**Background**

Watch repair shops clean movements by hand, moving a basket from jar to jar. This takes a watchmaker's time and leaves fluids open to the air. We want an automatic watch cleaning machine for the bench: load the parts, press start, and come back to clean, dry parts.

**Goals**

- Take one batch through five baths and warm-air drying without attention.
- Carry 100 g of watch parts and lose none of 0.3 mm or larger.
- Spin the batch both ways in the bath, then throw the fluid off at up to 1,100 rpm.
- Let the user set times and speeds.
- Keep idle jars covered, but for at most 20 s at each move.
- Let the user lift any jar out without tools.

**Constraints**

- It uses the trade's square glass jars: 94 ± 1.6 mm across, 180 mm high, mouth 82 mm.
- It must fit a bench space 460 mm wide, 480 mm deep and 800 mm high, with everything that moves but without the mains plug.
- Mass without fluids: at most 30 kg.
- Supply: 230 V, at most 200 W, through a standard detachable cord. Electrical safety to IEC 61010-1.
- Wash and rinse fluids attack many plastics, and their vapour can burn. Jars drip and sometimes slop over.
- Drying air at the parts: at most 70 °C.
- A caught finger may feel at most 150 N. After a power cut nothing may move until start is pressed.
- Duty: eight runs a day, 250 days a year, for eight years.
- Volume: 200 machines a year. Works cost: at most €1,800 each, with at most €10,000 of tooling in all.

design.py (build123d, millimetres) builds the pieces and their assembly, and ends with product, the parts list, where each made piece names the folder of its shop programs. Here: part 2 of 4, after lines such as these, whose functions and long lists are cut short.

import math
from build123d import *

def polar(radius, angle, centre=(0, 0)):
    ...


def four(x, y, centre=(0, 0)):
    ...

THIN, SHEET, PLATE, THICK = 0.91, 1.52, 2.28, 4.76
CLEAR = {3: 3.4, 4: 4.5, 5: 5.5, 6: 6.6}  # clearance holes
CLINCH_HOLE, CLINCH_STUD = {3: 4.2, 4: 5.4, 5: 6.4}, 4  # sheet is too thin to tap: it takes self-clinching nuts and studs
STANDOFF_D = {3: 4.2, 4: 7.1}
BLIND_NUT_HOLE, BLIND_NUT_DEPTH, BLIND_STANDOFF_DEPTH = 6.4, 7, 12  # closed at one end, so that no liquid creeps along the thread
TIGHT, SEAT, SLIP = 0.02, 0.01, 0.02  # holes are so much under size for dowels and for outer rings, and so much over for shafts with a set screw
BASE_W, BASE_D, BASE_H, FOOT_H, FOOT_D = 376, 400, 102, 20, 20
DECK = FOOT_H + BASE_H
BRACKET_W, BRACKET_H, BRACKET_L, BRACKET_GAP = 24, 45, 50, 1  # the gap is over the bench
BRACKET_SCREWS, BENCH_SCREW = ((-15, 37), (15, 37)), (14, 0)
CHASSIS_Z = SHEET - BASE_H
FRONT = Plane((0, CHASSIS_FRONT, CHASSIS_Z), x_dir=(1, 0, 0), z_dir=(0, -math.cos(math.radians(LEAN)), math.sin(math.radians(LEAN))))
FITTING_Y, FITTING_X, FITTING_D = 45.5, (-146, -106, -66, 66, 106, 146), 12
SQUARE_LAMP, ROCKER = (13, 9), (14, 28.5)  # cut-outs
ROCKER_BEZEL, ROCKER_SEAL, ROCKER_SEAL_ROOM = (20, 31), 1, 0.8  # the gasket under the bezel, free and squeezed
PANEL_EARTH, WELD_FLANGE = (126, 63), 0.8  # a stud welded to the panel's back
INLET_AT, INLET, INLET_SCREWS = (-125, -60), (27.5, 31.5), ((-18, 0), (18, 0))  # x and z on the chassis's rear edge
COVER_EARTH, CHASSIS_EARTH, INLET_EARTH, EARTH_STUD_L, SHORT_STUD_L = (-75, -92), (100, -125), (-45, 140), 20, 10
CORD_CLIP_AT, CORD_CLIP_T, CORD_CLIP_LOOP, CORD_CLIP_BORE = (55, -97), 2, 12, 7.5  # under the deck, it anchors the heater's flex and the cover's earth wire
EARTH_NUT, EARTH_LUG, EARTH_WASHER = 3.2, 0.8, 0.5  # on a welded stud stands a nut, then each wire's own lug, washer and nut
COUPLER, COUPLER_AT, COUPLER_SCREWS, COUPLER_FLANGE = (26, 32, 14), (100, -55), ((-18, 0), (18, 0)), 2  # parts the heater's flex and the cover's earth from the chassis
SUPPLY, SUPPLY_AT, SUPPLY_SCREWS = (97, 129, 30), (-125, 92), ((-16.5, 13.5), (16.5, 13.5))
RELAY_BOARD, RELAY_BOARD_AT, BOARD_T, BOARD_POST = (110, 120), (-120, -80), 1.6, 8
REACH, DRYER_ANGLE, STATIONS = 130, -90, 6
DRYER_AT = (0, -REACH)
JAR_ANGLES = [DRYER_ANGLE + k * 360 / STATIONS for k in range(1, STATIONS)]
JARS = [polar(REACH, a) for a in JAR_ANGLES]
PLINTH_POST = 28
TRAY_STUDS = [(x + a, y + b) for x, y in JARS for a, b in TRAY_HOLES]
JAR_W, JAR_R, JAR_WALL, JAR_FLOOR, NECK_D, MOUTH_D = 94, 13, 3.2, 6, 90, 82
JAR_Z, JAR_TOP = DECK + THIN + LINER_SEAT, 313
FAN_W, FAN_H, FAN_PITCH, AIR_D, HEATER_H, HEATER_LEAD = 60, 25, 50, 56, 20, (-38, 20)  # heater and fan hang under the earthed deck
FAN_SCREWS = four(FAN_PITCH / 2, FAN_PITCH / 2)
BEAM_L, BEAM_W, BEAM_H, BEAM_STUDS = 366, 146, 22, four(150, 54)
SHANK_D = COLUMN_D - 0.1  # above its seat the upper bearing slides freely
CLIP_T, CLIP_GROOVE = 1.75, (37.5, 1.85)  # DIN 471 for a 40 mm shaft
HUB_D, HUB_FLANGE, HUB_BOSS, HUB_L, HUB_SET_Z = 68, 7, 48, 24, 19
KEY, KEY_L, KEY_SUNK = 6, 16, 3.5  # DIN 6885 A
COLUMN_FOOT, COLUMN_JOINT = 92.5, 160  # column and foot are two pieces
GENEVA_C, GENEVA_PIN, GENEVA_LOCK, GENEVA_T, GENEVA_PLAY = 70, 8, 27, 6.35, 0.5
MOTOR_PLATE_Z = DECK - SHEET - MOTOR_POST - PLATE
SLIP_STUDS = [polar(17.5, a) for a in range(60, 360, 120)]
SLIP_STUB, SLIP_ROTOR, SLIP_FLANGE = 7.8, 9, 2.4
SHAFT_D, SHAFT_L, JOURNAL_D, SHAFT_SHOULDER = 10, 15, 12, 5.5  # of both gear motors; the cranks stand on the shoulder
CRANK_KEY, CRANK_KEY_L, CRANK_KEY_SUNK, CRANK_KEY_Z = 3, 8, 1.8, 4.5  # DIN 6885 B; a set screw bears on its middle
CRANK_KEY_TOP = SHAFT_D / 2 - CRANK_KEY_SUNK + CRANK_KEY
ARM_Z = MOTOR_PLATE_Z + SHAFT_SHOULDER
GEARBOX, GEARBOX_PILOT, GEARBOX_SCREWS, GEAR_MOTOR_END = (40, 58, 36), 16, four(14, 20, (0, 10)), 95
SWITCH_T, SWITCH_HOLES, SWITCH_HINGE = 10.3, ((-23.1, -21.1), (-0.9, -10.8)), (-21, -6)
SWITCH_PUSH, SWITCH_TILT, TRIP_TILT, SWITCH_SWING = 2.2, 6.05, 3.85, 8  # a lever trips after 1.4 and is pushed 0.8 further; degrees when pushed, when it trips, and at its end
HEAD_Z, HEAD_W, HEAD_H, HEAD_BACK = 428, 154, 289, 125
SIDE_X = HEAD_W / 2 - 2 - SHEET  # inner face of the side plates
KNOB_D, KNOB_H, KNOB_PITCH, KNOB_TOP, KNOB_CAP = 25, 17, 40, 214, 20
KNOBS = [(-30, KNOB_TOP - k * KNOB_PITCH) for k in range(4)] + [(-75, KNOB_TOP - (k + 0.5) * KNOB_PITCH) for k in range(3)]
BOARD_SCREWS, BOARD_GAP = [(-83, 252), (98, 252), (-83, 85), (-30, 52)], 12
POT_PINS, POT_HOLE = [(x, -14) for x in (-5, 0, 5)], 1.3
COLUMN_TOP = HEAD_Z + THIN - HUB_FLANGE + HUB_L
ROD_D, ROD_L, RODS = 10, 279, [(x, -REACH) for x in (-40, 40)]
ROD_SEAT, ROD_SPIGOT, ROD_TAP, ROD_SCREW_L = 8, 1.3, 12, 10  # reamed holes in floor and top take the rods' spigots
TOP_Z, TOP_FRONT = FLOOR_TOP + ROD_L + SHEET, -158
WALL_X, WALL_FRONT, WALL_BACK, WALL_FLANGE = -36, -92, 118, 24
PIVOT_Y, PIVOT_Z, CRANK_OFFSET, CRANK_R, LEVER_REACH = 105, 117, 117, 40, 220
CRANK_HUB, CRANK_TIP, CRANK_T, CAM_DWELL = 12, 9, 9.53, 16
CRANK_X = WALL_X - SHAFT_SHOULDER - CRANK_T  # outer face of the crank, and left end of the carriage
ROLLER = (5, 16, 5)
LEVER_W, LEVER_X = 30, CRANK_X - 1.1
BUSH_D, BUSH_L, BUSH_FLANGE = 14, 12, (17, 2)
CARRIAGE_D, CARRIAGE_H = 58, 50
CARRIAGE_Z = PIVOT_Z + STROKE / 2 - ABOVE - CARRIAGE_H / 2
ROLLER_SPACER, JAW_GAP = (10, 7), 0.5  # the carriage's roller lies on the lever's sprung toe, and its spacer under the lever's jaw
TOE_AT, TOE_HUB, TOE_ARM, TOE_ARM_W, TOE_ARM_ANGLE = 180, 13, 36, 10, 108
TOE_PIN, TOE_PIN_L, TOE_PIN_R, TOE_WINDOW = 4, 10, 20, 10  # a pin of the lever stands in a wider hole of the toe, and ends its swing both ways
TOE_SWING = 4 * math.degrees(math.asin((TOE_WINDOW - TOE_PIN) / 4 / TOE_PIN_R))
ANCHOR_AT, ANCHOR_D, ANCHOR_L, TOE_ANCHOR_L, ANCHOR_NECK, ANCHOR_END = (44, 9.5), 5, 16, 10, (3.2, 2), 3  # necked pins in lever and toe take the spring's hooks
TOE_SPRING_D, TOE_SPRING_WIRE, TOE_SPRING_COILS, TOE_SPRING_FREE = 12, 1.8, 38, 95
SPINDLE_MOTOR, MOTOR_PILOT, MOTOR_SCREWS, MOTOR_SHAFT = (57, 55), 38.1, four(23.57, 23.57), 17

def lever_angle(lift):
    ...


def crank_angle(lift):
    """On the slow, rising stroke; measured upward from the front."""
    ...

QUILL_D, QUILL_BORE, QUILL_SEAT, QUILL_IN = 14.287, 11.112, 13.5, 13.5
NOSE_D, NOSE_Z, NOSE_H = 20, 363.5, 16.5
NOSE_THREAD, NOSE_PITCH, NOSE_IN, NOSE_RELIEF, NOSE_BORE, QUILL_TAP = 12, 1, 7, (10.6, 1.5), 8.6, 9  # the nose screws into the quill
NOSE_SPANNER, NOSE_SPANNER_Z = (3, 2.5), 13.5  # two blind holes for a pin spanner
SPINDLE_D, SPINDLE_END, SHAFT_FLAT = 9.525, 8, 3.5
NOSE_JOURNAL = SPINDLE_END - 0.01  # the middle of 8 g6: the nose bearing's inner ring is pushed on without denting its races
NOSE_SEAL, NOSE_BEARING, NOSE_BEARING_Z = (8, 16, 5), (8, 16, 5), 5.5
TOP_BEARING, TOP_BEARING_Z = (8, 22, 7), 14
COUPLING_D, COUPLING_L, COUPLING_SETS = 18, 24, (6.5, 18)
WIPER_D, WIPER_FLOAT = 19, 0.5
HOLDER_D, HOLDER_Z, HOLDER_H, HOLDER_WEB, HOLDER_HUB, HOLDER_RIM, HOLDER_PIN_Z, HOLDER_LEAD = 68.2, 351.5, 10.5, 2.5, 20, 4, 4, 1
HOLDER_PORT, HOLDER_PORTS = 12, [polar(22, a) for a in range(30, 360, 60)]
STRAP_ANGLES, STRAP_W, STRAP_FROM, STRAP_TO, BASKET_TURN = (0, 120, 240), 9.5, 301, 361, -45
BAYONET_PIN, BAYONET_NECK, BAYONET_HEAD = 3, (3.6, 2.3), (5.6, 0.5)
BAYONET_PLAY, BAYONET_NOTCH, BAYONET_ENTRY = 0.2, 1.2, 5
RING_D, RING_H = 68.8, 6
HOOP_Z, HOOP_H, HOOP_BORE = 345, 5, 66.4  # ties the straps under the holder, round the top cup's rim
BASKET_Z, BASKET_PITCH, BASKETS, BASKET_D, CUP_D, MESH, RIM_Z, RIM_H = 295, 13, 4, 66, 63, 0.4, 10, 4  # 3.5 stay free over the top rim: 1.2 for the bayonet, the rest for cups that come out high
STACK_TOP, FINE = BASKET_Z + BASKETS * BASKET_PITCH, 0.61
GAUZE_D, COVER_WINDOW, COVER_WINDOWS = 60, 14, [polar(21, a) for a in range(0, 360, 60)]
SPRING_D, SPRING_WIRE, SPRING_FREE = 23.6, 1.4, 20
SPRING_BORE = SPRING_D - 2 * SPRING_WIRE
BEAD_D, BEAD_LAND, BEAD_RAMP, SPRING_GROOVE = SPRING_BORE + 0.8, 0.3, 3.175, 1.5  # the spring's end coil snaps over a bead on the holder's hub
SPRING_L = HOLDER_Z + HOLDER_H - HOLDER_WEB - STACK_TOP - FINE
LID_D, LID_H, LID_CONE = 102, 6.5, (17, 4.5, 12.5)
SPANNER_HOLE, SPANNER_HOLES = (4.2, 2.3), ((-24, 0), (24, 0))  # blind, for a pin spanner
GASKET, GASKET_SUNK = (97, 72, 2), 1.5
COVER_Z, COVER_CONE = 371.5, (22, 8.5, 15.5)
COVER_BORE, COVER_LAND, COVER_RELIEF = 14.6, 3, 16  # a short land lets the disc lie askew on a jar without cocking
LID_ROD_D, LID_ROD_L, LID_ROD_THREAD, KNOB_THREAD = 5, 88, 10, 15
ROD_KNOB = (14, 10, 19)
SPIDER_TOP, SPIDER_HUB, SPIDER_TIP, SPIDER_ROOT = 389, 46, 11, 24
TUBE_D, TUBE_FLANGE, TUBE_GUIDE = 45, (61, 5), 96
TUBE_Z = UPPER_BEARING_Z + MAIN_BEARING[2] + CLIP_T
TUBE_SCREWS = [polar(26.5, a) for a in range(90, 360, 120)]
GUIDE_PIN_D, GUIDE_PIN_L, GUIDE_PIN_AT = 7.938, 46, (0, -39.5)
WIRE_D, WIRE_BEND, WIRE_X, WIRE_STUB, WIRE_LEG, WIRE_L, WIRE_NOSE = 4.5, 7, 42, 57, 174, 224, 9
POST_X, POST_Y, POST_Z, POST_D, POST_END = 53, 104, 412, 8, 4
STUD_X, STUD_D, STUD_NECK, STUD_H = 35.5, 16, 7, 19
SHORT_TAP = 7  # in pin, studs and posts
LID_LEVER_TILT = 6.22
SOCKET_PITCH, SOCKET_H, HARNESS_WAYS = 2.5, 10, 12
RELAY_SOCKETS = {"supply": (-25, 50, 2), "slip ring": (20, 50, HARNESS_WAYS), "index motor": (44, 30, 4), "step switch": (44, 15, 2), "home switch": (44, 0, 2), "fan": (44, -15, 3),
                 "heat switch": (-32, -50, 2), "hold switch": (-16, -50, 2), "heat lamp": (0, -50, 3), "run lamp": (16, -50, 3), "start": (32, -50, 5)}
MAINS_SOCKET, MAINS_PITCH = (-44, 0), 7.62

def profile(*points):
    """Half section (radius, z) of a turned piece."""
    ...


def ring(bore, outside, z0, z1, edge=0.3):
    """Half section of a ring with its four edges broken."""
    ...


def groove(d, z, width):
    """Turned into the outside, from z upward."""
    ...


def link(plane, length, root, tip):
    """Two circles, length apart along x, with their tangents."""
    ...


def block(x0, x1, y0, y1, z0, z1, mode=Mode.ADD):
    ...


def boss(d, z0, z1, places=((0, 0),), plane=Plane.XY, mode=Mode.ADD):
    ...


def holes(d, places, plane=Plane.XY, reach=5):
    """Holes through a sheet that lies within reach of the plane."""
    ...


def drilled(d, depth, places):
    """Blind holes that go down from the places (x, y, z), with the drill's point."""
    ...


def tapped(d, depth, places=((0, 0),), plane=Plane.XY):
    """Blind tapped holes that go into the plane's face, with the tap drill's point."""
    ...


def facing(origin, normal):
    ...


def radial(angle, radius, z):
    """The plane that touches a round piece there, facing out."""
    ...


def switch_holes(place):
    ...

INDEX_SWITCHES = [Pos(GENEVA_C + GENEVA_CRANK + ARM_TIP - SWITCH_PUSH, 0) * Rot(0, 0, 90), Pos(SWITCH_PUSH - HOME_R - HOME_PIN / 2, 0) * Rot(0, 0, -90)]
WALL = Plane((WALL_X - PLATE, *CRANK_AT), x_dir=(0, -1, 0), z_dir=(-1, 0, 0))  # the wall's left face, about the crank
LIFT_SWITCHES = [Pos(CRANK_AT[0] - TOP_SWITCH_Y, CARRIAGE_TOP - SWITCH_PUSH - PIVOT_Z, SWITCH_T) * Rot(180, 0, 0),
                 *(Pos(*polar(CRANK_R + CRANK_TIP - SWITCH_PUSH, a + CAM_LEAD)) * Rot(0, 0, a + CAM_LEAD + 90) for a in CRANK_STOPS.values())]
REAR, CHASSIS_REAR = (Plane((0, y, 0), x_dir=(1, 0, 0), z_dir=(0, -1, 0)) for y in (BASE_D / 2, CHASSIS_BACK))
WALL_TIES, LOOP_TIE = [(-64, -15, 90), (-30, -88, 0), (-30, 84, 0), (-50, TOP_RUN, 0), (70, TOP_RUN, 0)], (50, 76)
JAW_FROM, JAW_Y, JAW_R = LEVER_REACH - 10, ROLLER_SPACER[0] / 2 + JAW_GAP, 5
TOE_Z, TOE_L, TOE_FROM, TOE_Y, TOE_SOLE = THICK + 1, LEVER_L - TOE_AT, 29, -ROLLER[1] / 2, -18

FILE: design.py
TOE_WINDOW_AT, TOE_ANCHOR_AT = polar(TOE_PIN_R, TOE_SWING / 2), polar(TOE_ARM, TOE_ARM_ANGLE)


def make_lift_toe():
    """A bell crank on the lever, on which the carriage's roller lies. Its spring keeps it on the stop pin up to about 60 N; then it gives way by 15 mm, also where the crank is at dead centre"""
    with BuildPart() as toe:
        with BuildSketch() as outline:
            with Locations((-TOE_HUB, TOE_SOLE)):
                Rectangle(TOE_HUB + TOE_FROM, TOE_HUB - TOE_SOLE, align=Align.MIN)
                Rectangle(TOE_HUB + TOE_L, TOE_Y - TOE_SOLE, align=Align.MIN)
            fillet(outline.vertices().filter_by_position(Axis.X, TOE_FROM, TOE_FROM), JAW_R)
            fillet(outline.vertices().filter_by(lambda v: abs(v.X - TOE_FROM) > JAW_R + 0.1), 2)
            with Locations(polar(TOE_ARM / 2, TOE_ARM_ANGLE)):
                SlotCenterToCenter(TOE_ARM, TOE_ARM_W, rotation=TOE_ARM_ANGLE)
        extrude(amount=THICK)
        holes(ROLLER[1] - SEAT, [(0, 0)])
        holes(TOE_WINDOW, [TOE_WINDOW_AT])
        holes(ANCHOR_D, [TOE_ANCHOR_AT])
    return toe.part


ANCHORS = [Vector(*at, ANCHOR_L - ANCHOR_END) for at in (ANCHOR_AT, polar(TOE_ARM, TOE_ARM_ANGLE, (TOE_AT, 0)))]
HOOK = (ANCHORS[1] - ANCHORS[0]).normalized() * (ANCHOR_NECK[0] + TOE_SPRING_WIRE) / 2
TOE_SPRING_ENDS = ANCHORS[0] - HOOK, ANCHORS[1] + HOOK
TOE_SPRING_L = (TOE_SPRING_ENDS[1] - TOE_SPRING_ENDS[0]).length


def make_toe_spring():
    """Hooked on the necks of the two anchor pins; its coils are drawn as a tube"""
    r, coils = (TOE_SPRING_D - TOE_SPRING_WIRE) / 2, TOE_SPRING_D - 1.5 * TOE_SPRING_WIRE
    with BuildPart() as spring:
        with BuildLine(Plane.XZ) as hook:
            Line((r, coils + 1), (r, r))
            ThreePointArc((r, r), (0, 0), (-r, r))
        with BuildSketch(Plane.XY.offset(coils + 1)):
            with Locations((r, 0)):
                Circle(TOE_SPRING_WIRE / 2 - 0.02)
        sweep(path=hook.line)
        split(bisect_by=Plane.XY)  # the fitted length is taken over the middle of the hooks' wire
        mirror(about=Plane.XY.offset(TOE_SPRING_L / 2))
        revolve(profile((r - TOE_SPRING_WIRE / 2, coils), (TOE_SPRING_D / 2, coils), (TOE_SPRING_D / 2, TOE_SPRING_L - coils), (r - TOE_SPRING_WIRE / 2, TOE_SPRING_L - coils)), Axis.Z)
    return spring.part


PIVOT_SHOULDER = WALL_X - PLATE - LEVER_X - BUSH_FLANGE[1]
PIVOT_GROOVE = PIVOT_SHOULDER + BUSH_FLANGE[1] + BUSH_L + 0.1
PIVOT_GROOVE_D, PIVOT_GROOVE_W, PIVOT_TAP = 8, 1.1, 10  # groove for DIN 6799 size 8


def make_lever_pivot():
    """Screwed to the frame wall"""
    r, journal, groove, end = 7.9, ROD_D / 2 - 0.01, PIVOT_GROOVE, PIVOT_GROOVE + 3
    with BuildPart() as pivot:
        revolve(profile((0, 0), (r - 0.4, 0), (r, 0.4), (r, PIVOT_SHOULDER - 0.4), (r - 0.4, PIVOT_SHOULDER), (journal, PIVOT_SHOULDER), (journal, groove), (PIVOT_GROOVE_D / 2, groove),
                        (PIVOT_GROOVE_D / 2, groove + PIVOT_GROOVE_W), (journal, groove + PIVOT_GROOVE_W), (journal, end - 0.6), (journal - 0.6, end), (0, end)), Axis.Z)
        tapped(6, PIVOT_TAP, plane=facing((0, 0, 0), (0, 0, -1)))
    return pivot.part


def make_guide_bush():
    """Four guide the carriage, and one carries the lift lever; the bore closes by 0.03 on pressing"""
    bore, r, flange = ROD_D / 2 + 0.05, BUSH_D / 2 + 0.025, BUSH_FLANGE
    with BuildPart() as bush:
        revolve(profile((bore + 0.3, -flange[1]), (flange[0] / 2 - 0.3, -flange[1]), (flange[0] / 2, 0.3 - flange[1]), (flange[0] / 2, 0), (r, 0), (r, BUSH_L - 0.8), (r - 0.3, BUSH_L),
                        (bore + 0.3, BUSH_L), (bore, BUSH_L - 0.3), (bore, 0.3 - flange[1])), Axis.Z)
    return bush.part


CARRIAGE_ROLLER_Y = PIVOT_Y - LEVER_REACH + REACH
CARRIAGE_PORTS = [TOP_BEARING_Z + TOP_BEARING[2] + z for z in COUPLING_SETS]
CARRIAGE_WELL, CARRIAGE_PORT, PILOT_SEAT, MOTOR_TAP, ROLLER_TAP = 26, 6, (MOTOR_PILOT + 0.1, 2.5), 9, 11


def make_carriage():
    """Holds quill, upper bearing and spindle motor, and slides on the two rods"""
    with BuildPart() as carriage:
        with BuildSketch() as outline:
            Rectangle(-2 * CRANK_X, CARRIAGE_D)
            chamfer(outline.vertices().group_by(Axis.Y)[0], 18)
            fillet(outline.vertices(), 3)
        extrude(amount=CARRIAGE_H)
        holes(QUILL_SEAT, [(0, 0)], reach=CARRIAGE_H)
        boss(TOP_BEARING[1] - SEAT, TOP_BEARING_Z, CARRIAGE_H, mode=Mode.SUBTRACT)
        boss(CARRIAGE_WELL, TOP_BEARING_Z + TOP_BEARING[2], CARRIAGE_H, mode=Mode.SUBTRACT)
        boss(PILOT_SEAT[0], CARRIAGE_H - PILOT_SEAT[1], CARRIAGE_H, mode=Mode.SUBTRACT)
        holes(BUSH_D, [(x, 0) for x, _ in RODS], reach=CARRIAGE_H)
        tapped(4, MOTOR_TAP, MOTOR_SCREWS, Plane.XY.offset(CARRIAGE_H))
        tapped(5, ROLLER_TAP, plane=facing((CRANK_X, CARRIAGE_ROLLER_Y, CARRIAGE_H / 2), (-1, 0, 0)))
        holes(CARRIAGE_PORT, [(0, z) for z in CARRIAGE_PORTS], Plane.XZ.offset(CARRIAGE_D / 2), CARRIAGE_D / 2)  # for the coupling's key
    return carriage.part


# ---------------------------------------------------------------- spindle and basket
QUILL_Z = NOSE_Z + NOSE_H
QUILL_L = HEAD_Z + CARRIAGE_Z + QUILL_IN - QUILL_Z


def make_quill():
    """Pressed into the carriage up to its shoulder, and tapped for the nose."""
    r, seat, top, tap = QUILL_D / 2, (QUILL_SEAT + 0.03) / 2, QUILL_L, NOSE_THREAD / 2
    with BuildPart() as quill:
        revolve(profile((QUILL_BORE / 2, QUILL_TAP), (tap, QUILL_TAP), (tap, 0), (r - 0.3, 0), (r, 0.8), (r, top - QUILL_IN), (seat, top - QUILL_IN), (seat, top - 0.8), (seat - 0.3, top), (QUILL_BORE / 2, top)), Axis.Z)
    return quill.part


def make_quill_nose():
    """Houses the lip seal and, behind it, the lower bearing, and unscrews with both; the cover disc rides on it."""
    r, seat, spigot, bore, top = NOSE_D / 2, (NOSE_BEARING[1] - SEAT) / 2, NOSE_THREAD / 2, NOSE_BORE / 2, NOSE_H + NOSE_IN
    deep, shoulder = NOSE_BEARING_Z + NOSE_BEARING[2], seat - 1.25
    with BuildPart() as nose:
        revolve(profile((seat + 0.4, 0), (r - 0.5, 0), (r, 0.5), (r, NOSE_H - 0.5), (r - 0.5, NOSE_H), (spigot, NOSE_H), (spigot, top - 0.6), (spigot - 0.6, top), (bore, top),
                        (bore, deep + 0.5), (shoulder, deep + 0.5), (shoulder, deep), (seat, deep), (seat, 0.4)), Axis.Z)
        groove(NOSE_RELIEF[0], NOSE_H, NOSE_RELIEF[1])
        drilled(*NOSE_SPANNER, [radial(angle, r, NOSE_SPANNER_Z).location for angle in (0, 180)])
    return nose.part


WIPER_NECK, WIPER_GRIP = WIPER_D - 2 * WIPER_FLOAT, PLATE + 0.2


def make_quill_wiper():
    """Snaps into the head's floor and keeps splashes out; it floats there, so that only the rods guide the carriage"""
    bore, r, barb = QUILL_D / 2 + 0.1, WIPER_NECK / 2, WIPER_D / 2 + 0.35
    with BuildPart() as wiper:
        revolve(profile((bore + 0.4, -3), (12, -3), (12, 0), (r, 0), (r, WIPER_GRIP), (barb, WIPER_GRIP), (barb, WIPER_GRIP + 0.6), (r - 0.3, 6), (bore + 0.4, 6), (bore, 5.6), (bore, -2.6)), Axis.Z)
    return wiper.part


SPINDLE_Z = HOLDER_Z + 0.5
SPINDLE_LOW, SPINDLE_HIGH = QUILL_Z + NOSE_IN + 1 - SPINDLE_Z, HEAD_Z + CARRIAGE_Z + TOP_BEARING_Z - SPINDLE_Z
SPINDLE_L = SPINDLE_HIGH + CARRIAGE_H - TOP_BEARING_Z - MOTOR_SHAFT - 0.5
SPINDLE_FLAT = 6.35
SPINDLE_FLATS = (4.4, SPINDLE_L - 4.4)


def make_spindle():
    """Runs inside the quill; near each end a flat takes a set screw, and the ledge beyond it keeps a slack one from dropping the basket"""
    r, low, end, top = SPINDLE_D / 2, NOSE_JOURNAL / 2, SPINDLE_END / 2, SPINDLE_L
    with BuildPart() as spindle:
        revolve(profile((0, 0), (low - 0.5, 0), (low, 0.5), (low, SPINDLE_LOW), (r, SPINDLE_LOW), (r, SPINDLE_HIGH), (end, SPINDLE_HIGH), (end, top - 0.5), (end - 0.5, top), (0, top)), Axis.Z)
        for z in SPINDLE_FLATS:
            block(-r, r, -r, -SHAFT_FLAT, z - SPINDLE_FLAT / 2, z + SPINDLE_FLAT / 2, Mode.SUBTRACT)
    return spindle.part


def make_coupling():
    """Its nose stands on the upper bearing's inner ring and carries the spindle"""
    r, bore = COUPLING_D / 2, (SPINDLE_END + SLIP) / 2
    with BuildPart() as coupling:
        revolve(profile((bore, 0), (6, 0), (6, 1.5), (r - 0.4, 1.5), (r, 1.9), (r, COUPLING_L - 0.4), (r - 0.4, COUPLING_L), (bore + 0.4, COUPLING_L), (bore, COUPLING_L - 0.4)), Axis.Z)
        holes(4, [(0, z) for z in COUPLING_SETS], radial(-90, r, 0), r)
    return coupling.part


HOLDER_SET, HOLDER_POCKET = -90 - BASKET_TURN, HOLDER_H - HOLDER_WEB
BEAD_Z = HOLDER_POCKET - SPRING_GROOVE - BEAD_LAND
RAMP_Z = BEAD_Z - math.sqrt(BEAD_RAMP ** 2 - (BEAD_RAMP - (BEAD_D - HOLDER_HUB) / 2) ** 2)


def make_basket_holder():
    r, hub, bead, seat = HOLDER_D / 2, HOLDER_HUB / 2, BEAD_D / 2, SPRING_BORE / 2
    with BuildPart() as holder:
        revolve(ring(SPINDLE_END + SLIP, HOLDER_D, 0, HOLDER_H, 0.5), Axis.Z)
        revolve(profile((r - HOLDER_LEAD, 0), (r, 0), (r, HOLDER_LEAD)), Axis.Z, mode=Mode.SUBTRACT)  # leads the straps on
        with BuildSketch(Plane.XZ):  # hollow round the hub, whose bead and groove keep the spring
            with BuildLine():
                Polyline((bead, BEAD_Z), (bead, BEAD_Z + BEAD_LAND), (seat, BEAD_Z + BEAD_LAND), (seat, HOLDER_POCKET), (r - HOLDER_RIM, HOLDER_POCKET), (r - HOLDER_RIM, 0), (hub - 0.5, 0), (hub, 0.5), (hub, RAMP_Z))
                RadiusArc((hub, RAMP_Z), (bead, BEAD_Z), BEAD_RAMP)
            make_face()
        revolve(axis=Axis.Z, mode=Mode.SUBTRACT)
        holes(HOLDER_PORT, HOLDER_PORTS, reach=HOLDER_H)
        for angle in STRAP_ANGLES:
            holes(BAYONET_PIN - TIGHT, [(0, 0)], radial(angle, r, HOLDER_PIN_Z), HOLDER_RIM + 1)
        holes(CLEAR[4], [(0, 0)], radial(HOLDER_SET, r, HOLDER_PIN_Z), HOLDER_RIM + 1)
        holes(4, [(0, 0)], radial(HOLDER_SET, HOLDER_HUB / 2, HOLDER_PIN_Z), HOLDER_HUB / 2)
    return holder.part


def make_bayonet_pin():
    """Pressed into the holder up to its shoulder; its head keeps the strap on its neck."""
    r, neck, head, top = BAYONET_PIN / 2, BAYONET_NECK[0] / 2, BAYONET_HEAD[0] / 2, BAYONET_NECK[1] + BAYONET_HEAD[1]
    with BuildPart() as pin:
        revolve(profile((0, -HOLDER_RIM), (r - 0.3, -HOLDER_RIM), (r, 0.5 - HOLDER_RIM), (r, 0), (neck, 0), (neck, BAYONET_NECK[1]), (head, BAYONET_NECK[1]), (head, top - 0.2), (head - 0.2, top), (0, top)), Axis.Z)
    return pin.part


def make_basket_strap():
    """Its bayonet slot ends in a notch, which the spring keeps on the holder's pin."""
    pin, slot = HOLDER_Z + HOLDER_PIN_Z - STRAP_FROM - BAYONET_PLAY / 2, BAYONET_NECK[0] + BAYONET_PLAY
    with BuildPart() as strap:
        with BuildSketch():
            with Locations((0, (STRAP_TO - STRAP_FROM) / 2)):
                RectangleRounded(STRAP_W, STRAP_TO - STRAP_FROM, 1.5)
            with Locations((0, pin - BAYONET_NOTCH)):
                SlotCenterToCenter(2 * BAYONET_NOTCH, slot, rotation=90, mode=Mode.SUBTRACT)
            with Locations((0, pin - BAYONET_NOTCH + slot / 2)):
                Rectangle(STRAP_W, BAYONET_ENTRY, align=Align.MAX, mode=Mode.SUBTRACT)
        extrude(amount=SHEET)
    return strap.part


def make_basket_hoop():
    """Welded inside the straps just under their slots. Pushed up against the holder, it brings the slots' mouths in line with the pins, however high the cups stand."""
    with BuildPart() as hoop:
        revolve(ring(HOOP_BORE, RING_D, 0, HOOP_H), Axis.Z)
    return hoop.part


def make_basket_ring():
    r, ledge, seat, bore = RING_D / 2, BASKET_Z + RIM_Z - STRAP_FROM, BASKET_D / 2 + 0.15, CUP_D / 2 + 0.4
    with BuildPart() as hoop:
        revolve(profile((bore, 0), (r, 0), (r, RING_H - 0.3), (r - 0.3, RING_H), (seat + 0.4, RING_H), (seat, RING_H - 0.4), (seat, ledge), (bore, ledge)), Axis.Z)
    return hoop.part


def make_basket_rim():
    """Spot-welded on a mesh cup; the next cup stands in its top."""
    r, ledge = BASKET_D / 2, BASKET_PITCH - RIM_Z
    with BuildPart() as rim:
        revolve(profile((CUP_D / 2 + 0.03, 0), (r, 0), (r, RIM_H - 0.3), (r - 0.3, RIM_H), (CUP_D / 2 + 0.2, RIM_H), (CUP_D / 2 + 0.2, ledge), (CUP_D / 2 - 1, ledge), (CUP_D / 2 - 1, ledge - 1), (CUP_D / 2 + 0.03, ledge - 1)), Axis.Z)
    return rim.part


DIVIDER_H = BASKET_PITCH - MESH - 0.1  # up to the next cup's floor


def divider(slot_z):
    """A solid wall, notched for the rim's ledge and slotted half way from its top or its foot."""
    with BuildPart() as wall:
        with BuildSketch():
            Rectangle(CUP_D - 2 * MESH - 0.2, DIVIDER_H - 1, align=(Align.CENTER, Align.MIN))
            Rectangle(CUP_D - 2.2, DIVIDER_H, align=(Align.CENTER, Align.MIN))
            with Locations((0, slot_z)):
                Rectangle(FINE + 0.1, DIVIDER_H + 0.1, mode=Mode.SUBTRACT)
        extrude(amount=FINE)
    return wall.part


def make_basket_divider():
    """With the cross divider it parts one cup into four"""
    return divider(DIVIDER_H)


def make_cross_divider():
    """Straddles the basket divider"""
    return divider(0)


def make_basket_cover():
    """Closes the top cup under the spring; gauze as fine as the cups' is spot-welded under its windows"""
    with BuildPart() as cover:
        with BuildSketch():
            Circle(CUP_D / 2)
            with Locations(*COVER_WINDOWS):
                Circle(COVER_WINDOW / 2, mode=Mode.SUBTRACT)
        extrude(amount=FINE)
    return cover.part


def make_basket_spring():
    """A coil that hangs by its end in the holder's groove, drawn as a tube; it presses the cups together and loads the bayonet"""
    gap = SPRING_L - HOLDER_POCKET + BEAD_Z
    with BuildPart() as spring:
        boss(SPRING_D, 0, SPRING_L)
        boss(SPRING_BORE, 0, SPRING_L, mode=Mode.SUBTRACT)
        boss(BEAD_D, gap - 1, gap + BEAD_LAND, mode=Mode.SUBTRACT)  # the bead lies between two coils
    return spring.part


# ---------------------------------------------------------------- lids
def disc(cone, *middle):
    """Half section of a lid: rim, gasket seat and cone; middle closes it at the axis."""
    r = LID_D / 2
    with BuildSketch(Plane.XZ) as section:
        with BuildLine():
            Polyline((GASKET[0] / 2 + 0.1, GASKET_SUNK), (GASKET[0] / 2 + 0.1, 0), (r - 0.4, 0), (r, 0.4), (r, LID_H), (cone[0], LID_H), cone[1:], *middle, close=True)
        make_face()
        fillet(section.vertices().group_by(Axis.X)[-1].sort_by(Axis.Y)[-1], 2)
    return section.sketch


def make_lid():
    with BuildPart() as lid:
        revolve(disc(LID_CONE, (LID_ROD_D / 2, LID_CONE[2]), (LID_ROD_D / 2, GASKET_SUNK)), Axis.Z)
        drilled(*SPANNER_HOLE, [(*at, LID_H) for at in SPANNER_HOLES])
    return lid.part


def make_cover_disc():
    """Slides on the quill, and stays behind on the vessel's rim while the basket goes in."""
    bore, relief, room, seat, top = COVER_BORE / 2, COVER_RELIEF / 2, NOSE_D / 2 + 0.4, NOSE_Z + NOSE_H - COVER_Z, COVER_CONE[2]
    with BuildPart() as cover:
        revolve(disc(COVER_CONE, (bore + 0.4, top), (bore, top - 0.4), (bore, top - COVER_LAND), (relief, top - COVER_LAND - relief + bore), (relief, seat), (room, seat), (room, GASKET_SUNK)), Axis.Z)
    return cover.part


def make_lid_gasket():
    """Glued under each lid and the cover disc: a cushion that closes the jar under the lid's weight, and no pressure seal"""
    with BuildPart() as gasket:
        with BuildSketch():
            Circle(GASKET[0] / 2)
            Circle(GASKET[1] / 2, mode=Mode.SUBTRACT)
        extrude(amount=GASKET[2])
    return gasket.part


def make_lid_rod():
    r = LID_ROD_D / 2
    with BuildPart() as rod:
        revolve(profile((0, 0), (r - 0.6, 0), (r, 0.6), (r, LID_ROD_L - 0.6), (r - 0.6, LID_ROD_L), (0, LID_ROD_L)), Axis.Z)
    return rod.part


STUDS = [(-STUD_X, 0), (STUD_X, 0)]

def make_spider():
    with BuildPart() as spider:
        with BuildSketch() as outline:
            Circle(SPIDER_HUB)
            for angle in JAR_ANGLES:
                add(link(Plane.XY.rotated((0, 0, angle)), REACH, SPIDER_ROOT, SPIDER_TIP))
            fillet([v for v in outline.vertices() if math.hypot(v.X, v.Y) < SPIDER_HUB + 0.1], 6)
        extrude(amount=-THICK, dir=(0, 0, 1))
        holes(TUBE_D + 0.2, [(0, 0)])
        holes(CLEAR[5], JARS)
        holes(CLEAR[4], STUDS + [GUIDE_PIN_AT])
        holes(3, TUBE_SCREWS)
    return spider.part


def make_guide_tube():
    """Drawn about the spider's top face; it slides on the column and rests on the upper circlip."""
    r, bore, low, flange = TUBE_D / 2, SHANK_D / 2 + 0.1, TUBE_Z - SPIDER_TOP, TUBE_FLANGE
    with BuildPart() as tube:
        revolve(profile((bore + 0.5, low), (r - 0.4, low), (r, low + 0.4), (r, 0), (flange[0] / 2, 0), (flange[0] / 2, flange[1] - 0.5), (flange[0] / 2 - 0.5, flange[1]),
                        (bore + 0.4, flange[1]), (bore + 0.4, low + TUBE_GUIDE), (bore, low + TUBE_GUIDE), (bore, low + 0.5)), Axis.Z)
        holes(CLEAR[3], TUBE_SCREWS)
    return tube.part


def make_guide_pin():
    """Runs in the head's floor, so that the lids travel round with the head."""
    r = GUIDE_PIN_D / 2
    with BuildPart() as pin:
        revolve(profile((0, 0), (r, 0), (r, GUIDE_PIN_L - 1), (r - 1, GUIDE_PIN_L), (0, GUIDE_PIN_L)), Axis.Z)
        tapped(4, SHORT_TAP, plane=facing((0, 0, 0), (0, 0, -1)))
    return pin.part


STUD_HEAD = POST_Z - (POST_Y - 3.6) * math.tan(math.radians(LID_LEVER_TILT)) + WIRE_D / 2 + 0.05 - SPIDER_TOP


def make_lift_stud():
    """The lid lever takes it under the head."""
    r, neck = STUD_D / 2, STUD_NECK / 2
    with BuildPart() as stud:
        with BuildSketch(Plane.XZ):
            with BuildLine():
                Polyline((2, STUD_H), (0, STUD_H), (0, 0), (neck, 0), (neck, STUD_HEAD), (r, STUD_HEAD), (r, STUD_HEAD + 0.5))
                RadiusArc((r, STUD_HEAD + 0.5), (2, STUD_H), -7)
            make_face()
        revolve(axis=Axis.Z)
        tapped(4, SHORT_TAP, plane=facing((0, 0, 0), (0, 0, -1)))
    return stud.part


WIRE_CORNERS = [(s * x, y) for s in (1, -1) for x, y in [(WIRE_STUB, 0), (WIRE_X, 0), (WIRE_X, -WIRE_LEG), (WIRE_NOSE, -WIRE_L)][::s]]


def make_lid_lever():
    """A wishbone of wire, drawn about its hinge."""
    with BuildPart() as lever:
        with BuildLine() as path:
            FilletPolyline(*WIRE_CORNERS, radius=WIRE_BEND)
        with BuildSketch(Plane.YZ.offset(WIRE_STUB)):
            Circle(WIRE_D / 2)
        sweep(path=path.line)
    return lever.part


POST_L, POST_EYE = HEAD_Z + THIN - POST_Z + POST_END, WIRE_D + 0.3


def make_lever_post():
    r = POST_D / 2
    with BuildPart() as post:
        revolve(profile((0, 0), (5.5, 0), (5.5, -6), (r, -6), (r, 0.6 - POST_L), (r - 0.6, -POST_L), (0, -POST_L)), Axis.Z)
        tapped(4, SHORT_TAP)
        holes(POST_EYE, [(0, POST_END - POST_L)], Plane.YZ)
    return post.part


# ---------------------------------------------------------------- bought parts
def socket_screw(d, length):
    """ISO 4762"""
    head = {3: 5.5, 4: 7, 5: 8.5, 6: 10}[d] / 2
    with BuildPart() as screw:
        revolve(profile((0, -length), (0.38 * d, -length), (d / 2, 0.12 * d - length), (d / 2, 0), (head, 0), (head, 0.9 * d), (head - 0.1 * d, d), (0, d)), Axis.Z)
        with BuildSketch(Plane.XY.offset(d)):
            RegularPolygon({3: 2.5, 4: 3, 5: 4, 6: 5}[d] / 2, 6, major_radius=False)
        extrude(amount=-0.55 * d, mode=Mode.SUBTRACT)
    return screw.part


def round_head(d, length, head, rim, crown, height):
    with BuildSketch(Plane.XZ) as section:
        with BuildLine():
            Polyline((crown, height), (0, height), (0, -length), (0.38 * d, -length), (d / 2, 0.12 * d - length), (d / 2, 0), (head, 0), (head, rim))
            RadiusArc((head, rim), (crown, height), -head)
        make_face()
    return section.sketch


def button_screw(d, length, collar=None):
    """ISO 7380; with a collar, of that diameter and thickness, ISO 7380-2"""
    with BuildPart() as screw:
        revolve(round_head(d, length, 0.95 * d, 0.08 * d, 0.39 * d, 0.55 * d), Axis.Z)
        if collar:
            boss(collar[0], 0, collar[1])
        with BuildSketch(Plane.XY.offset(0.55 * d)):
            RegularPolygon({3: 2, 4: 2.5, 5: 3}[d] / 2, 6, major_radius=False)
        extrude(amount=-0.33 * d, mode=Mode.SUBTRACT)
    return screw.part


def pan_screw(length):
    """ISO 7045, M3"""
    with BuildPart() as screw:
        revolve(round_head(3, length, 2.8, 1.08, 1.6, 2.4), Axis.Z)
        block(-1.5, 1.5, -0.35, 0.35, 1, 2.4, Mode.SUBTRACT)
        block(-0.35, 0.35, -1.5, 1.5, 1, 2.4, Mode.SUBTRACT)
    return screw.part


def set_screw(d, length):
    """ISO 4026"""
    with BuildPart() as screw:
        revolve(profile((0, -length), (0.38 * d, -length), (d / 2, 0.12 * d - length), (d / 2, 0), (0, 0)), Axis.Z)
        with BuildSketch():
            RegularPolygon(d / 4, 6, major_radius=False)
        extrude(amount=-0.39 * length, mode=Mode.SUBTRACT)
    return screw.part


def hexagon(d, across, height):
    """A nut or a threaded spacer."""
    with BuildPart() as nut:
        with BuildSketch():
            RegularPolygon(across / 2, 6, major_radius=False)
            Circle(d / 2, mode=Mode.SUBTRACT)
        extrude(amount=height)
    return nut.part


def sleeve(bore, outside, z0, z1):
    """A washer or a self-clinching standoff."""
    with BuildPart() as part:
        boss(outside, z0, z1)
        boss(bore, z0, z1, mode=Mode.SUBTRACT)
    return part.part


def clinch_nut(d):
    with BuildPart() as nut:
        boss({3: 6.3, 4: 7.9, 5: 8.7}[d], 0, 1.5 if d == 3 else 2)
        boss(CLINCH_HOLE[d], -0.9, 0)
        holes(d, [(0, 0)])
    return nut.part


def lock_nut(d):
    """ISO 10511"""
    across, high, top = {3: (5.5, 2.4, 4), 4: (7, 3.2, 5)}[d]
    with BuildPart() as nut:
        add(hexagon(d, across, high))
        revolve(profile((d / 2, high), (0.475 * across, high), (0.4 * across, top), (d / 2, top)), Axis.Z)
    return nut.part


def dowel(d, length):
    """ISO 2338, or a grooved pin"""
    with BuildPart() as pin:
        revolve(profile((0, 0), (0.4 * d, 0), (d / 2, 0.1 * d), (d / 2, length - 0.1 * d), (0.4 * d, length), (0, length)), Axis.Z)
    return pin.part


def anchor_pin(length):
    """DIN 1469: a grooved pin with a neck for a spring's hook."""
    with BuildPart() as pin:
        add(dowel(ANCHOR_D, length))
        groove(ANCHOR_NECK[0], length - ANCHOR_END - ANCHOR_NECK[1] / 2, ANCHOR_NECK[1])
    return pin.part


def clinch_stud():
    with BuildPart() as stud:
        revolve(profile((0, 0), (2, 0), (2, 11.5), (1.55, 12), (0, 12)), Axis.Z)
    return stud.part


def weld_stud(length):
    with BuildPart() as stud:
        revolve(profile((0, 0), (2.75, 0), (2.75, WELD_FLANGE), (2, WELD_FLANGE), (2, length - 0.5), (1.55, length), (0, length)), Axis.Z)
    return stud.part


def blind_nut():
    with BuildPart() as nut:
        boss(9.5, 0, BLIND_NUT_DEPTH + 2.5)
        boss(BLIND_NUT_HOLE, -1.4, 0)
        boss(4, -1.4, BLIND_NUT_DEPTH, mode=Mode.SUBTRACT)
    return nut.part


def blind_standoff():
    with BuildPart() as standoff:
        boss(STANDOFF_D[4], 0, PLINTH_POST)
        boss(4, PLINTH_POST - BLIND_STANDOFF_DEPTH, PLINTH_POST, mode=Mode.SUBTRACT)
    return standoff.part


def earth_lug():
    with BuildPart() as lug:
        boss(9, 0, EARTH_LUG)
        block(-16, 0, -2, 2, 0, EARTH_LUG)
        block(-16, -9, -2, 2, 0, 4)
        holes(4.3, [(0, 0)])
    return lug.part


def inner_ring(size):
    bore, outside, width = size
    return sleeve(bore, bore + 0.32 * (outside - bore), 0, width)


def outer_ring(size):
    """With its balls and seals."""
    bore, outside, width = size
    inner, race, r = (bore + 0.32 * (outside - bore)) / 2 + 0.05, (outside - 0.28 * (outside - bore)) / 2, outside / 2
    with BuildPart() as part:
        revolve(profile((inner, 0.3), (race, 0.3), (race, 0), (r, 0), (r, width), (race, width), (race, width - 0.3), (inner, width - 0.3)), Axis.Z)
    return part.part


def lip_seal():
    """Its lips are drawn free, a little inside the shaft."""
    bore, outside, width = NOSE_SEAL
    lip, back, r = bore / 2 - 0.1, bore / 2 + 1, outside / 2 + 0.05
    with BuildPart() as seal:
        revolve(profile((back, 0), (r, 0), (r, width - 0.4), (r - 0.4, width), (back, width), (lip, width - 0.8), (back, width / 2), (lip, 0.8)), Axis.Z)
    return seal.part


def circlip():
    with BuildPart() as clip:
        boss(46.5, 0, CLIP_T)
        boss(6.5, 0, CLIP_T, [(22.5, -4.8), (22.5, 4.8)])
        holes(CLIP_GROOVE[0], [(0, 0)])
        holes(2.5, [(22.5, -4.8), (22.5, 4.8)])
        block(0, 30, -1.5, 1.5, 0, CLIP_T, Mode.SUBTRACT)
    return clip.part


def e_clip():
    with BuildPart() as clip:
        boss(16, 0, 1)
        holes(8, [(0, 0)])
        block(0, 8, -3.4, 3.4, 0, 1, Mode.SUBTRACT)
    return clip.part


def parallel_key():
    with BuildPart() as key:
        with BuildSketch():
            SlotOverall(KEY_L, KEY, rotation=90)
        extrude(amount=KEY)
    return key.part


def crank_key():
    with BuildPart() as key:
        block(-CRANK_KEY_TOP, CRANK_KEY - CRANK_KEY_TOP, -CRANK_KEY / 2, CRANK_KEY / 2, CRANK_KEY_Z - CRANK_KEY_L / 2, CRANK_KEY_Z + CRANK_KEY_L / 2)
    return key.part


def jar():
    h = JAR_TOP - JAR_Z
    with BuildPart() as glass:
        for wall, floor, neck, mode in ((0, 0, NECK_D / 2, Mode.ADD), (JAR_WALL, JAR_FLOOR, MOUTH_D / 2, Mode.SUBTRACT)):
            with BuildPart(mode=mode) as body:
                with BuildSketch(Plane.XY.offset(floor)):
                    RectangleRounded(JAR_W - 2 * wall, JAR_W - 2 * wall, JAR_R - wall)
                extrude(amount=h - floor)
                fillet(body.edges().group_by(Axis.Z)[0], 5)
                with BuildSketch(Plane.XZ):  # shoulder and neck
                    with BuildLine():
                        Polyline((neck, h - 18 - wall), (neck, h), (0, h), (0, 0), (64 - wall, 0), (64 - wall, h - 36 - wall))
                        RadiusArc((64 - wall, h - 36 - wall), (neck, h - 18 - wall), -21)
                    make_face()
                revolve(axis=Axis.Z, mode=Mode.INTERSECT)
        revolve(ring(NECK_D - 2, NECK_D + 2, h - 9, h - 6, 0.9), Axis.Z)
        for angle in range(0, 360, 90):  # embossed ovals
            with BuildSketch(radial(angle, JAR_W / 2, h - 57)):
                Ellipse(30, 15)
                Ellipse(28, 13, mode=Mode.SUBTRACT)
            extrude(amount=0.8)
    return glass.part


def foot():
    with BuildPart() as rubber:
        revolve(profile((2.6, 0), (FOOT_D / 2 + 0.5, 0), (FOOT_D / 2, 1.5 - FOOT_H), (FOOT_D / 2 - 1.5, -FOOT_H), (5.5, -FOOT_H), (5.5, -8), (2.6, -8)), Axis.Z)
    return rubber.part


def rod_knob():
    low, high, h = ROD_KNOB
    with BuildPart() as knob:
        revolve(profile((2.5, -2), (3.75, -2), (3.75, 0), (low / 2, 0), (high / 2, h - 1), (high / 2 - 1, h), (0, h), (0, 13), (2.5, 13)), Axis.Z)
    return knob.part


def guide_rod():
    r, spigot, top = ROD_D / 2, ROD_SEAT / 2 - 0.01, ROD_L + ROD_SPIGOT
    end = [(0, -ROD_SPIGOT), (spigot - 0.3, -ROD_SPIGOT), (spigot, 0.3 - ROD_SPIGOT), (spigot, 0), (r - 0.3, 0), (r, 0.5)]
    with BuildPart() as rod:
        revolve(profile(*end, *((a, ROD_L - z) for a, z in reversed(end))), Axis.Z)
        tapped(5, ROD_TAP, plane=facing((0, 0, -ROD_SPIGOT), (0, 0, -1)))
        tapped(5, ROD_TAP, plane=Plane.XY.offset(top))
    return rod.part


def mesh_cup():
    """Woven wire, drawn with a coarser mesh than it has"""
    r, h = CUP_D / 2, BASKET_PITCH - 1
    with BuildPart() as cup:
        with BuildSketch():
            Circle(r)
            with Locations(*((5 * i, 5 * j) for i in range(-5, 6) for j in range(-5, 6) if math.hypot(i, j) < 5.5)):
                Rectangle(3, 3, mode=Mode.SUBTRACT)
        extrude(amount=MESH)
        revolve(profile((r - MESH, MESH), (r, MESH), (r, h), (r - MESH, h)), Axis.Z)
        with Locations(*((0, 0, z) for z in (2.7, 5.6, 8.5))):
            with PolarLocations(r, 44):
                Box(2, 2.6, 1.8, mode=Mode.SUBTRACT)
    return cup.part


def cover_gauze():
    """Woven wire, drawn as a plain disc"""
    with BuildPart() as gauze:
        boss(GAUZE_D, -MESH, 0)
    return gauze.part


def gear_motor():
    w, l, h = GEARBOX
    with BuildPart() as motor:
        with BuildSketch():
            with Locations((0, l / 2 - w / 2)):
                RectangleRounded(w, l, 4)
        extrude(amount=-h)
        boss(31, -GEAR_MOTOR_END, w / 2 - l, [(0, -h / 2)], Plane.XZ)
        boss(GEARBOX_PILOT, 0, 2)
        boss(JOURNAL_D + 0.1, -10, 2, mode=Mode.SUBTRACT)
        boss(4, -7, 0, GEARBOX_SCREWS, mode=Mode.SUBTRACT)
    return motor.part


def gear_shaft():
    r, journal = SHAFT_D / 2, JOURNAL_D / 2
    with BuildPart() as shaft:
        revolve(profile((0, -10), (journal, -10), (journal, SHAFT_SHOULDER), (r, SHAFT_SHOULDER), (r, SHAFT_L - 0.5), (r - 0.5, SHAFT_L), (0, SHAFT_L)), Axis.Z)
        block(-r, CRANK_KEY_SUNK - r, -CRANK_KEY / 2, CRANK_KEY / 2, SHAFT_SHOULDER + CRANK_KEY_Z - CRANK_KEY_L / 2, SHAFT_L, Mode.SUBTRACT)
    return shaft.part


def motor_shaft():
    r = SPINDLE_END / 2
    with BuildPart() as shaft:
        revolve(profile((0, -10), (r, -10), (r, MOTOR_SHAFT - 0.5), (r - 0.5, MOTOR_SHAFT), (0, MOTOR_SHAFT)), Axis.Z)
        block(-r, -SHAFT_FLAT, -r, r, 3, MOTOR_SHAFT, Mode.SUBTRACT)
    return shaft.part


def spindle_motor():
    d, length = SPINDLE_MOTOR
    with BuildPart() as motor:
        with BuildSketch():
            RectangleRounded(d, d, 4)
        extrude(amount=5)
        boss(d - 1, 5, length)
        boss(MOTOR_PILOT, -1.6, 0)
        block(-7, 7, d / 2 - 3, d / 2 + 2, length - 16, length - 4)  # lead outlet
        boss(SPINDLE_END + 0.1, -2, 10, mode=Mode.SUBTRACT)
        holes(4.5, MOTOR_SCREWS)
    return motor.part


def slip_ring():
    with BuildPart() as body:
        boss(44, -SLIP_FLANGE, 0)
        boss(22, -34, -SLIP_FLANGE)
        boss(SLIP_STUB + 0.1, -8, 0, mode=Mode.SUBTRACT)
        holes(5.5, SLIP_STUDS)
    return body.part


def slip_rotor():
    with BuildPart() as rotor:
        boss(SLIP_STUB, -8, SLIP_ROTOR)
    return rotor.part


def cam_switch():
    with BuildPart() as body:
        with BuildSketch():
            with Locations((-12, -16)):
                RectangleRounded(28, 16, 2)
        extrude(amount=SWITCH_T)
        block(-24, -21, -8, -5, 1.9, 8.4)  # the lever's hinge
        block(-24, -21, -6, -5, 2.9, 7.4, Mode.SUBTRACT)
        for y in (-19, -13):
            block(2, 8, y - 0.3, y + 0.3, 2.8, 7.5)
        holes(3.1, SWITCH_HOLES, reach=SWITCH_T)
    return body.part


def switch_lever():
    with BuildPart() as lever:
        with BuildSketch(Plane.XY.offset(3)):
            with BuildLine():
                Polyline((-4, -2), (-21, -5.6), (-24, -5.6), (-24, -6), (-21, -6), (-3.8, -2.4))
                ThreePointArc((-3.8, -2.4), (0, -0.4), (3.8, -2.4))
                Line((3.8, -2.4), (4, -2))
                ThreePointArc((4, -2), (0, 0), (-4, -2))
            make_face()
        extrude(amount=4.3, dir=(0, 0, 1))
    return lever.part


def fan():
    with BuildPart() as frame:
        with BuildSketch():
            RectangleRounded(FAN_W, FAN_W, 4)
            Circle(AIR_D / 2 + 0.5, mode=Mode.SUBTRACT)
        extrude(amount=-FAN_H)
        boss(26, -FAN_H + 1, 0)
        for turn in (0, 90):
            with Locations(Pos(0, 0, -1.5) * Rot(0, 0, turn)):
                Box(FAN_W - 1, 3, 3)
        with Locations(*(Rot(0, 0, a) * Pos(19.5, 0, -14) * Rot(45, 0, 0) for a in range(0, 360, 60))):
            Box(15, 14, 1)
        holes(4.4, FAN_SCREWS, reach=FAN_H)
    return frame.part


def heater():
    """PTC: it limits its own heat, even if the fan stops."""
    with BuildPart() as frame:
        with BuildSketch():
            RectangleRounded(FAN_W, FAN_W, 4)
            Circle(AIR_D / 2 - 1, mode=Mode.SUBTRACT)
        extrude(amount=HEATER_H)
        block(-AIR_D / 2, AIR_D / 2, -2.5, 2.5, 2.5, HEATER_H - 2.5)  # element
        with Locations((0, 0, HEATER_H / 2)):  # fins
            with GridLocations(4, 1, 13, 1):
                Box(0.5, AIR_D, HEATER_H - 5)
        block(HEATER_LEAD[0] - 6, -FAN_W / 2 + 1, HEATER_LEAD[1] - 6, HEATER_LEAD[1] + 6, 0, 16)  # thermostat, fuse and terminals
        boss(10, -8, 0, [HEATER_LEAD])
        holes(4.4, FAN_SCREWS, reach=HEATER_H)
    return frame.part


def power_supply():
    w, l, h = SUPPLY
    with BuildPart() as case:
        block(-w / 2, w / 2, -l / 2, l / 2, 0, h)
        block(-w / 2 + 2, w / 2 - 2, -l / 2, 14 - l / 2, 16, h, Mode.SUBTRACT)  # terminal strip
        boss(3, 0, 6, SUPPLY_SCREWS, mode=Mode.SUBTRACT)
    return case.part


def mains_inlet():
    """IEC 60320 C14 with a drawer for a 5 x 20 fuse"""
    w, h = INLET
    with BuildPart() as inlet:
        with BuildSketch():
            RectangleRounded(44, h + 4, 5)
        extrude(amount=-3)
        with BuildSketch():
            RectangleRounded(w, h, 2)
        extrude(amount=20)
        block(-12.2, 12.2, -3, 13, -3, 14, Mode.SUBTRACT)
        for x, y in ((-7, 3), (0, 7), (7, 3)):
            block(x - 1, x + 1, y - 2, y + 2, -1, 26)
        holes(CLEAR[3], INLET_SCREWS)
    return inlet.part


def round_fitting(*front):
    """A switch or lamp for a 12 mm panel hole; front is the half section of what shows."""
    with BuildPart() as fitting:
        revolve(profile((0, -22), (5, -22), (5, -14), (FITTING_D / 2, -14), (FITTING_D / 2, 0), *front), Axis.Z)
        for x in (-2.5, 2.5):
            block(x - 0.3, x + 0.3, -1.4, 1.4, -28, -22)
    return fitting.part


def panel_button():
    with BuildPart() as button:
        revolve(profile((0, 4), (2, 4), (2, 11.6), (1.6, 12), (0, 12)), Axis.Z)
    return button.part


def start_button():
    with BuildPart() as button:
        revolve(profile((0, 2), (3.9, 2), (3.9, 7), (6, 7), (6, 11), (5, 12), (0, 12)), Axis.Z)
    return button.part


def snap_fitting(cutout, bezel, high, tabs, seal=0):
    """A switch or lamp that snaps into a rectangular hole; seal is the room for a gasket under its bezel."""
    w, h = cutout
    with BuildPart() as fitting:
        block(-w / 2, w / 2, -h / 2, h / 2, -18, seal)
        with BuildSketch(Plane.XY.offset(seal)):
            RectangleRounded(*bezel, 1)
        extrude(amount=high - seal)
        with BuildSketch(Plane.YZ):
            Polygon((-h / 2, -SHEET - 5), (h / 2, -SHEET - 5), (h / 2 + 0.7, -SHEET), (-h / 2 - 0.7, -SHEET), align=None)
        extrude(amount=3, both=True)
        for x, y in tabs:
            block(x - 0.4, x + 0.4, y - 2.4, y + 2.4, -25, -18)
    return fitting.part


def rocker_switch():
    with BuildPart() as case:
        add(snap_fitting(ROCKER, ROCKER_BEZEL, 3, four(3.5, 7), ROCKER_SEAL_ROOM))
        block(-5.7, 5.7, -11.5, 11.5, -6, 3, Mode.SUBTRACT)
    return case.part


def switch_gasket():
    with BuildPart() as gasket:
        with BuildSketch():
            RectangleRounded(*ROCKER_BEZEL, 1)
            Rectangle(*ROCKER, mode=Mode.SUBTRACT)
        extrude(amount=ROCKER_SEAL)
    return gasket.part


def rocker():
    """It stays behind the deck's edge, and so out of its drips."""
    with BuildPart() as key:
        with BuildSketch(Plane.YZ):
            Polygon((0, -5.9), (10, -1), (10, 4), (0, 4), (-9, 8), (-10, -1), align=None)
        extrude(amount=5.65, both=True)
    return key.part


def potentiometer():
    with BuildPart() as pot:
        boss(24, -10, 0)
        boss(10, 0, 7)
        block(-8, 8, -16, -8, -BOARD_GAP, -6)
        boss(1.2, -BOARD_GAP - BOARD_T - 1, -BOARD_GAP, POT_PINS)
        boss(6.1, -2, 7, mode=Mode.SUBTRACT)
    return pot.part


def pot_shaft():
    with BuildPart() as shaft:
        boss(6, -2, 17)
        block(-3, -1.5, -3, 3, 9, 17, Mode.SUBTRACT)
    return shaft.part


KNOB_Z = SHEET + 1


def knob():
    r, top = KNOB_D / 2, KNOB_Z + KNOB_H
    with BuildPart() as body:
        revolve(profile((9, KNOB_Z), (r, KNOB_Z), (r, top - 1.2), (r - 1.2, top), (KNOB_CAP / 2, top), (KNOB_CAP / 2, top - 0.6), (0, top - 0.6), (0, 17), (3, 17), (3, 9), (9, 9)), Axis.Z)
        block(-3, -1.5, -3, 3, 9, 17)
        block(-1, r - 1, -1, 1, top - 0.6, top)  # pointer
    return body.part


def knob_cap():
    top = KNOB_Z + KNOB_H
    with BuildPart() as cap:
        boss(KNOB_CAP, top - 0.6, top)
        block(-1, KNOB_CAP, -1, 1, top - 1, top, Mode.SUBTRACT)
    return cap.part


def socket(ways, pitch=SOCKET_PITCH, height=SOCKET_H):
    """A keyed header with the lead's plug in it."""
    w, deep, rim = (ways + 1) * pitch / 2, pitch + 0.4, height - 3
    with BuildPart() as header:
        block(-w, w, -deep, deep, 0, rim)
        block(0.8 - w, w - 0.8, 0.9 - deep, deep - 0.8, rim, height)
        block(-0.6, 0.6, -deep, 0.9 - deep, rim, height)
    return header.part


def mains_socket():
    with BuildPart() as header:
        block(-4.3, 4.3, -MAINS_PITCH, MAINS_PITCH, 0, 12)
        block(-3.5, 3.5, 0.6 - MAINS_PITCH, MAINS_PITCH - 0.6, 12, 22)
    return header.part


def mains_coupler():
    """The socket, on its flange, with the plug in it from behind."""
    w, l, h = COUPLER
    with BuildPart() as coupler:
        block(-w / 2, w / 2, -l / 2, 4, 0, h)
        block(1 - w / 2, w / 2 - 1, 4, l / 2, 1, h - 1)
        with BuildSketch():
            SlotCenterToCenter(2 * COUPLER_SCREWS[1][0], 8)
        extrude(amount=COUPLER_FLANGE)
        holes(CLEAR[3], COUPLER_SCREWS)
    return coupler.part


def grommet():
    with BuildPart() as rubber:
        revolve(profile((5, 1.5), (9, 1.5), (9, 0), (7, 0), (7, -PLATE), (9, -PLATE), (9, -PLATE - 1.5), (5, -PLATE - 1.5)), Axis.Z)
    return rubber.part


def cord_clip():
    """A P-clip about its hole; the wires run along x."""
    r = (CORD_CLIP_BORE + CORD_CLIP_T) / 2
    with BuildPart() as clip:
        with BuildSketch(Plane.YZ):
            with Locations((-CORD_CLIP_LOOP, 0)):
                Rectangle(CORD_CLIP_LOOP + 6, CORD_CLIP_T, align=Align.MIN)
            with Locations((-CORD_CLIP_LOOP, r)):
                Circle(r)
                Circle(CORD_CLIP_BORE / 2, mode=Mode.SUBTRACT)
        extrude(amount=6, both=True)
        holes(CLEAR[6], [(0, 0)])
    return clip.part


def cable_tie():
    """On its self-adhesive mount; the wires run along x."""
    with BuildPart() as tie:
        block(-7, 7, -7, 7, 0, 1.2)
        block(-1.25, 1.25, -4.6, 4.6, 1.2, 8.4)
        block(-1.25, 1.25, -3.6, 3.6, 1.2, 7.4, Mode.SUBTRACT)
    return tie.part


# ---------------------------------------------------------------- where things stand
FLIP = Rot(180, 0, 0)
LEVER_TILTS = (SWITCH_TILT, SWITCH_TILT, 0, 0, 0, TRIP_TILT)  # step, home, top, bottom, spin, park
deck = Pos(0, 0, DECK)
brackets = [Rot(0, 0, turn) * Pos(BASE_W / 2, 0, BRACKET_GAP) for turn in (0, 180)]
bracket_screws = [place * Plane.YZ.location * Pos(*hole) for place in brackets for hole in BRACKET_SCREWS]
cord_anchor = deck * Pos(*CORD_CLIP_AT, -SHEET) * FLIP
deck_fixings = [deck * Pos(*at, THIN) for at in TRAY_STUDS] + [deck * Pos(*at, -SHEET - PLATE) * FLIP for at in BEAM_STUDS] + [cord_anchor * Pos(0, 0, CORD_CLIP_T)]
chassis_top = DECK + CHASSIS_Z + SHEET
panel = deck * FRONT.location
fittings = [panel * Pos(x, FITTING_Y, SHEET) for x in FITTING_X]
inlet = deck * CHASSIS_REAR.location * Pos(*INLET_AT)
earths = [deck * Pos(*COVER_EARTH, -SHEET) * FLIP, panel * Pos(*PANEL_EARTH) * FLIP, Pos(*CHASSIS_EARTH, chassis_top), Pos(*INLET_EARTH, chassis_top)]
lugs = [stud * Pos(0, 0, WELD_FLANGE + EARTH_NUT + k * (EARTH_LUG + EARTH_WASHER + EARTH_NUT)) * Rot(0, 0, turn)
        for stud, turns in zip(earths, ((180,), (0,), (-90, 180, 0), (0,))) for k, turn in enumerate(turns)]
coupler = Pos(*COUPLER_AT, chassis_top)
relay_board = Pos(*RELAY_BOARD_AT, chassis_top - SHEET + BOARD_POST)
dryer = Pos(*DRYER_AT)
heater_place = deck * dryer * Pos(0, 0, -SHEET - HEATER_H)
motor_plate = Pos(0, 0, MOTOR_PLATE_Z)
index_motor = motor_plate * Pos(GENEVA_C, 0)
index_switches = [motor_plate * Pos(0, 0, PLATE) * place for place in INDEX_SWITCHES]
geneva_crank = Pos(GENEVA_C, 0, ARM_Z)
head = Pos(0, 0, HEAD_Z)
foot_hub, head_hub = Pos(0, 0, COLUMN_FOOT + HUB_L) * Rot(0, 0, -90) * FLIP, Pos(0, 0, COLUMN_TOP - HUB_L) * Rot(0, 0, -90)
rod_ends = [head * Pos(*at, z) * turn for z, turn in ((THIN, FLIP), (TOP_Z, Location())) for at in RODS]
wall = head * WALL.location
lift_switches = [wall * place for place in LIFT_SWITCHES]
switch_seats = [face * Pos(*hole) for face, places in ((motor_plate * Pos(0, 0, PLATE), INDEX_SWITCHES), (wall, LIFT_SWITCHES)) for place in places for hole in switch_holes(place)]
crank = wall * Rot(0, 0, crank_angle(0)) * Pos(0, 0, SHAFT_SHOULDER - PLATE)
pivot = wall * Pos(-CRANK_OFFSET, 0)
lever = pivot * Rot(0, 0, lever_angle(0)) * Pos(0, 0, WALL_X - PLATE - LEVER_X)
carriage = head * Pos(*DRYER_AT, CARRIAGE_Z)
toe = lever * Pos(TOE_AT, 0, TOE_Z)
carriage_pin = carriage * facing((CRANK_X, CARRIAGE_ROLLER_Y, CARRIAGE_H / 2), (-1, 0, 0)).location
rollers = [crank * Pos(CRANK_R, 0, CRANK_T + 1), carriage_pin * Pos(0, 0, ROLLER_SPACER[1])]
coupling = dryer * Pos(0, 0, HEAD_Z + CARRIAGE_Z + TOP_BEARING_Z + TOP_BEARING[2])
basket = dryer * Rot(0, 0, BASKET_TURN)
cups = [basket * Pos(0, 0, BASKET_Z + k * BASKET_PITCH) for k in range(BASKETS)]
spider = Pos(0, 0, SPIDER_TOP)
lids = [Pos(*at) * Rot(0, 0, 45) for at in JARS]
right, left = head * Plane.YZ.offset(SIDE_X).location, head * Plane.YZ.offset(-SIDE_X - SHEET).location
head_rear = head * Plane.XZ.offset(-HEAD_BACK).location
loop_tie = wall * Pos(*LOOP_TIE, -PLATE) * Rot(0, 0, 90) * FLIP
timer_board = head * Plane((SIDE_X - BOARD_GAP, 0, 0), x_dir=(0, -1, 0), z_dir=(-1, 0, 0)).location
pots = [right * Pos(*at) for at in KNOBS]
KNOB_SETTINGS = [0] * 4 + [180] * 3
knobs = [pot * Rot(0, 0, turn) for pot, turn in zip(pots, KNOB_SETTINGS)]
relay_sockets = {name: relay_board * Pos(x, y, BOARD_T) for name, (x, y, _) in RELAY_SOCKETS.items()}
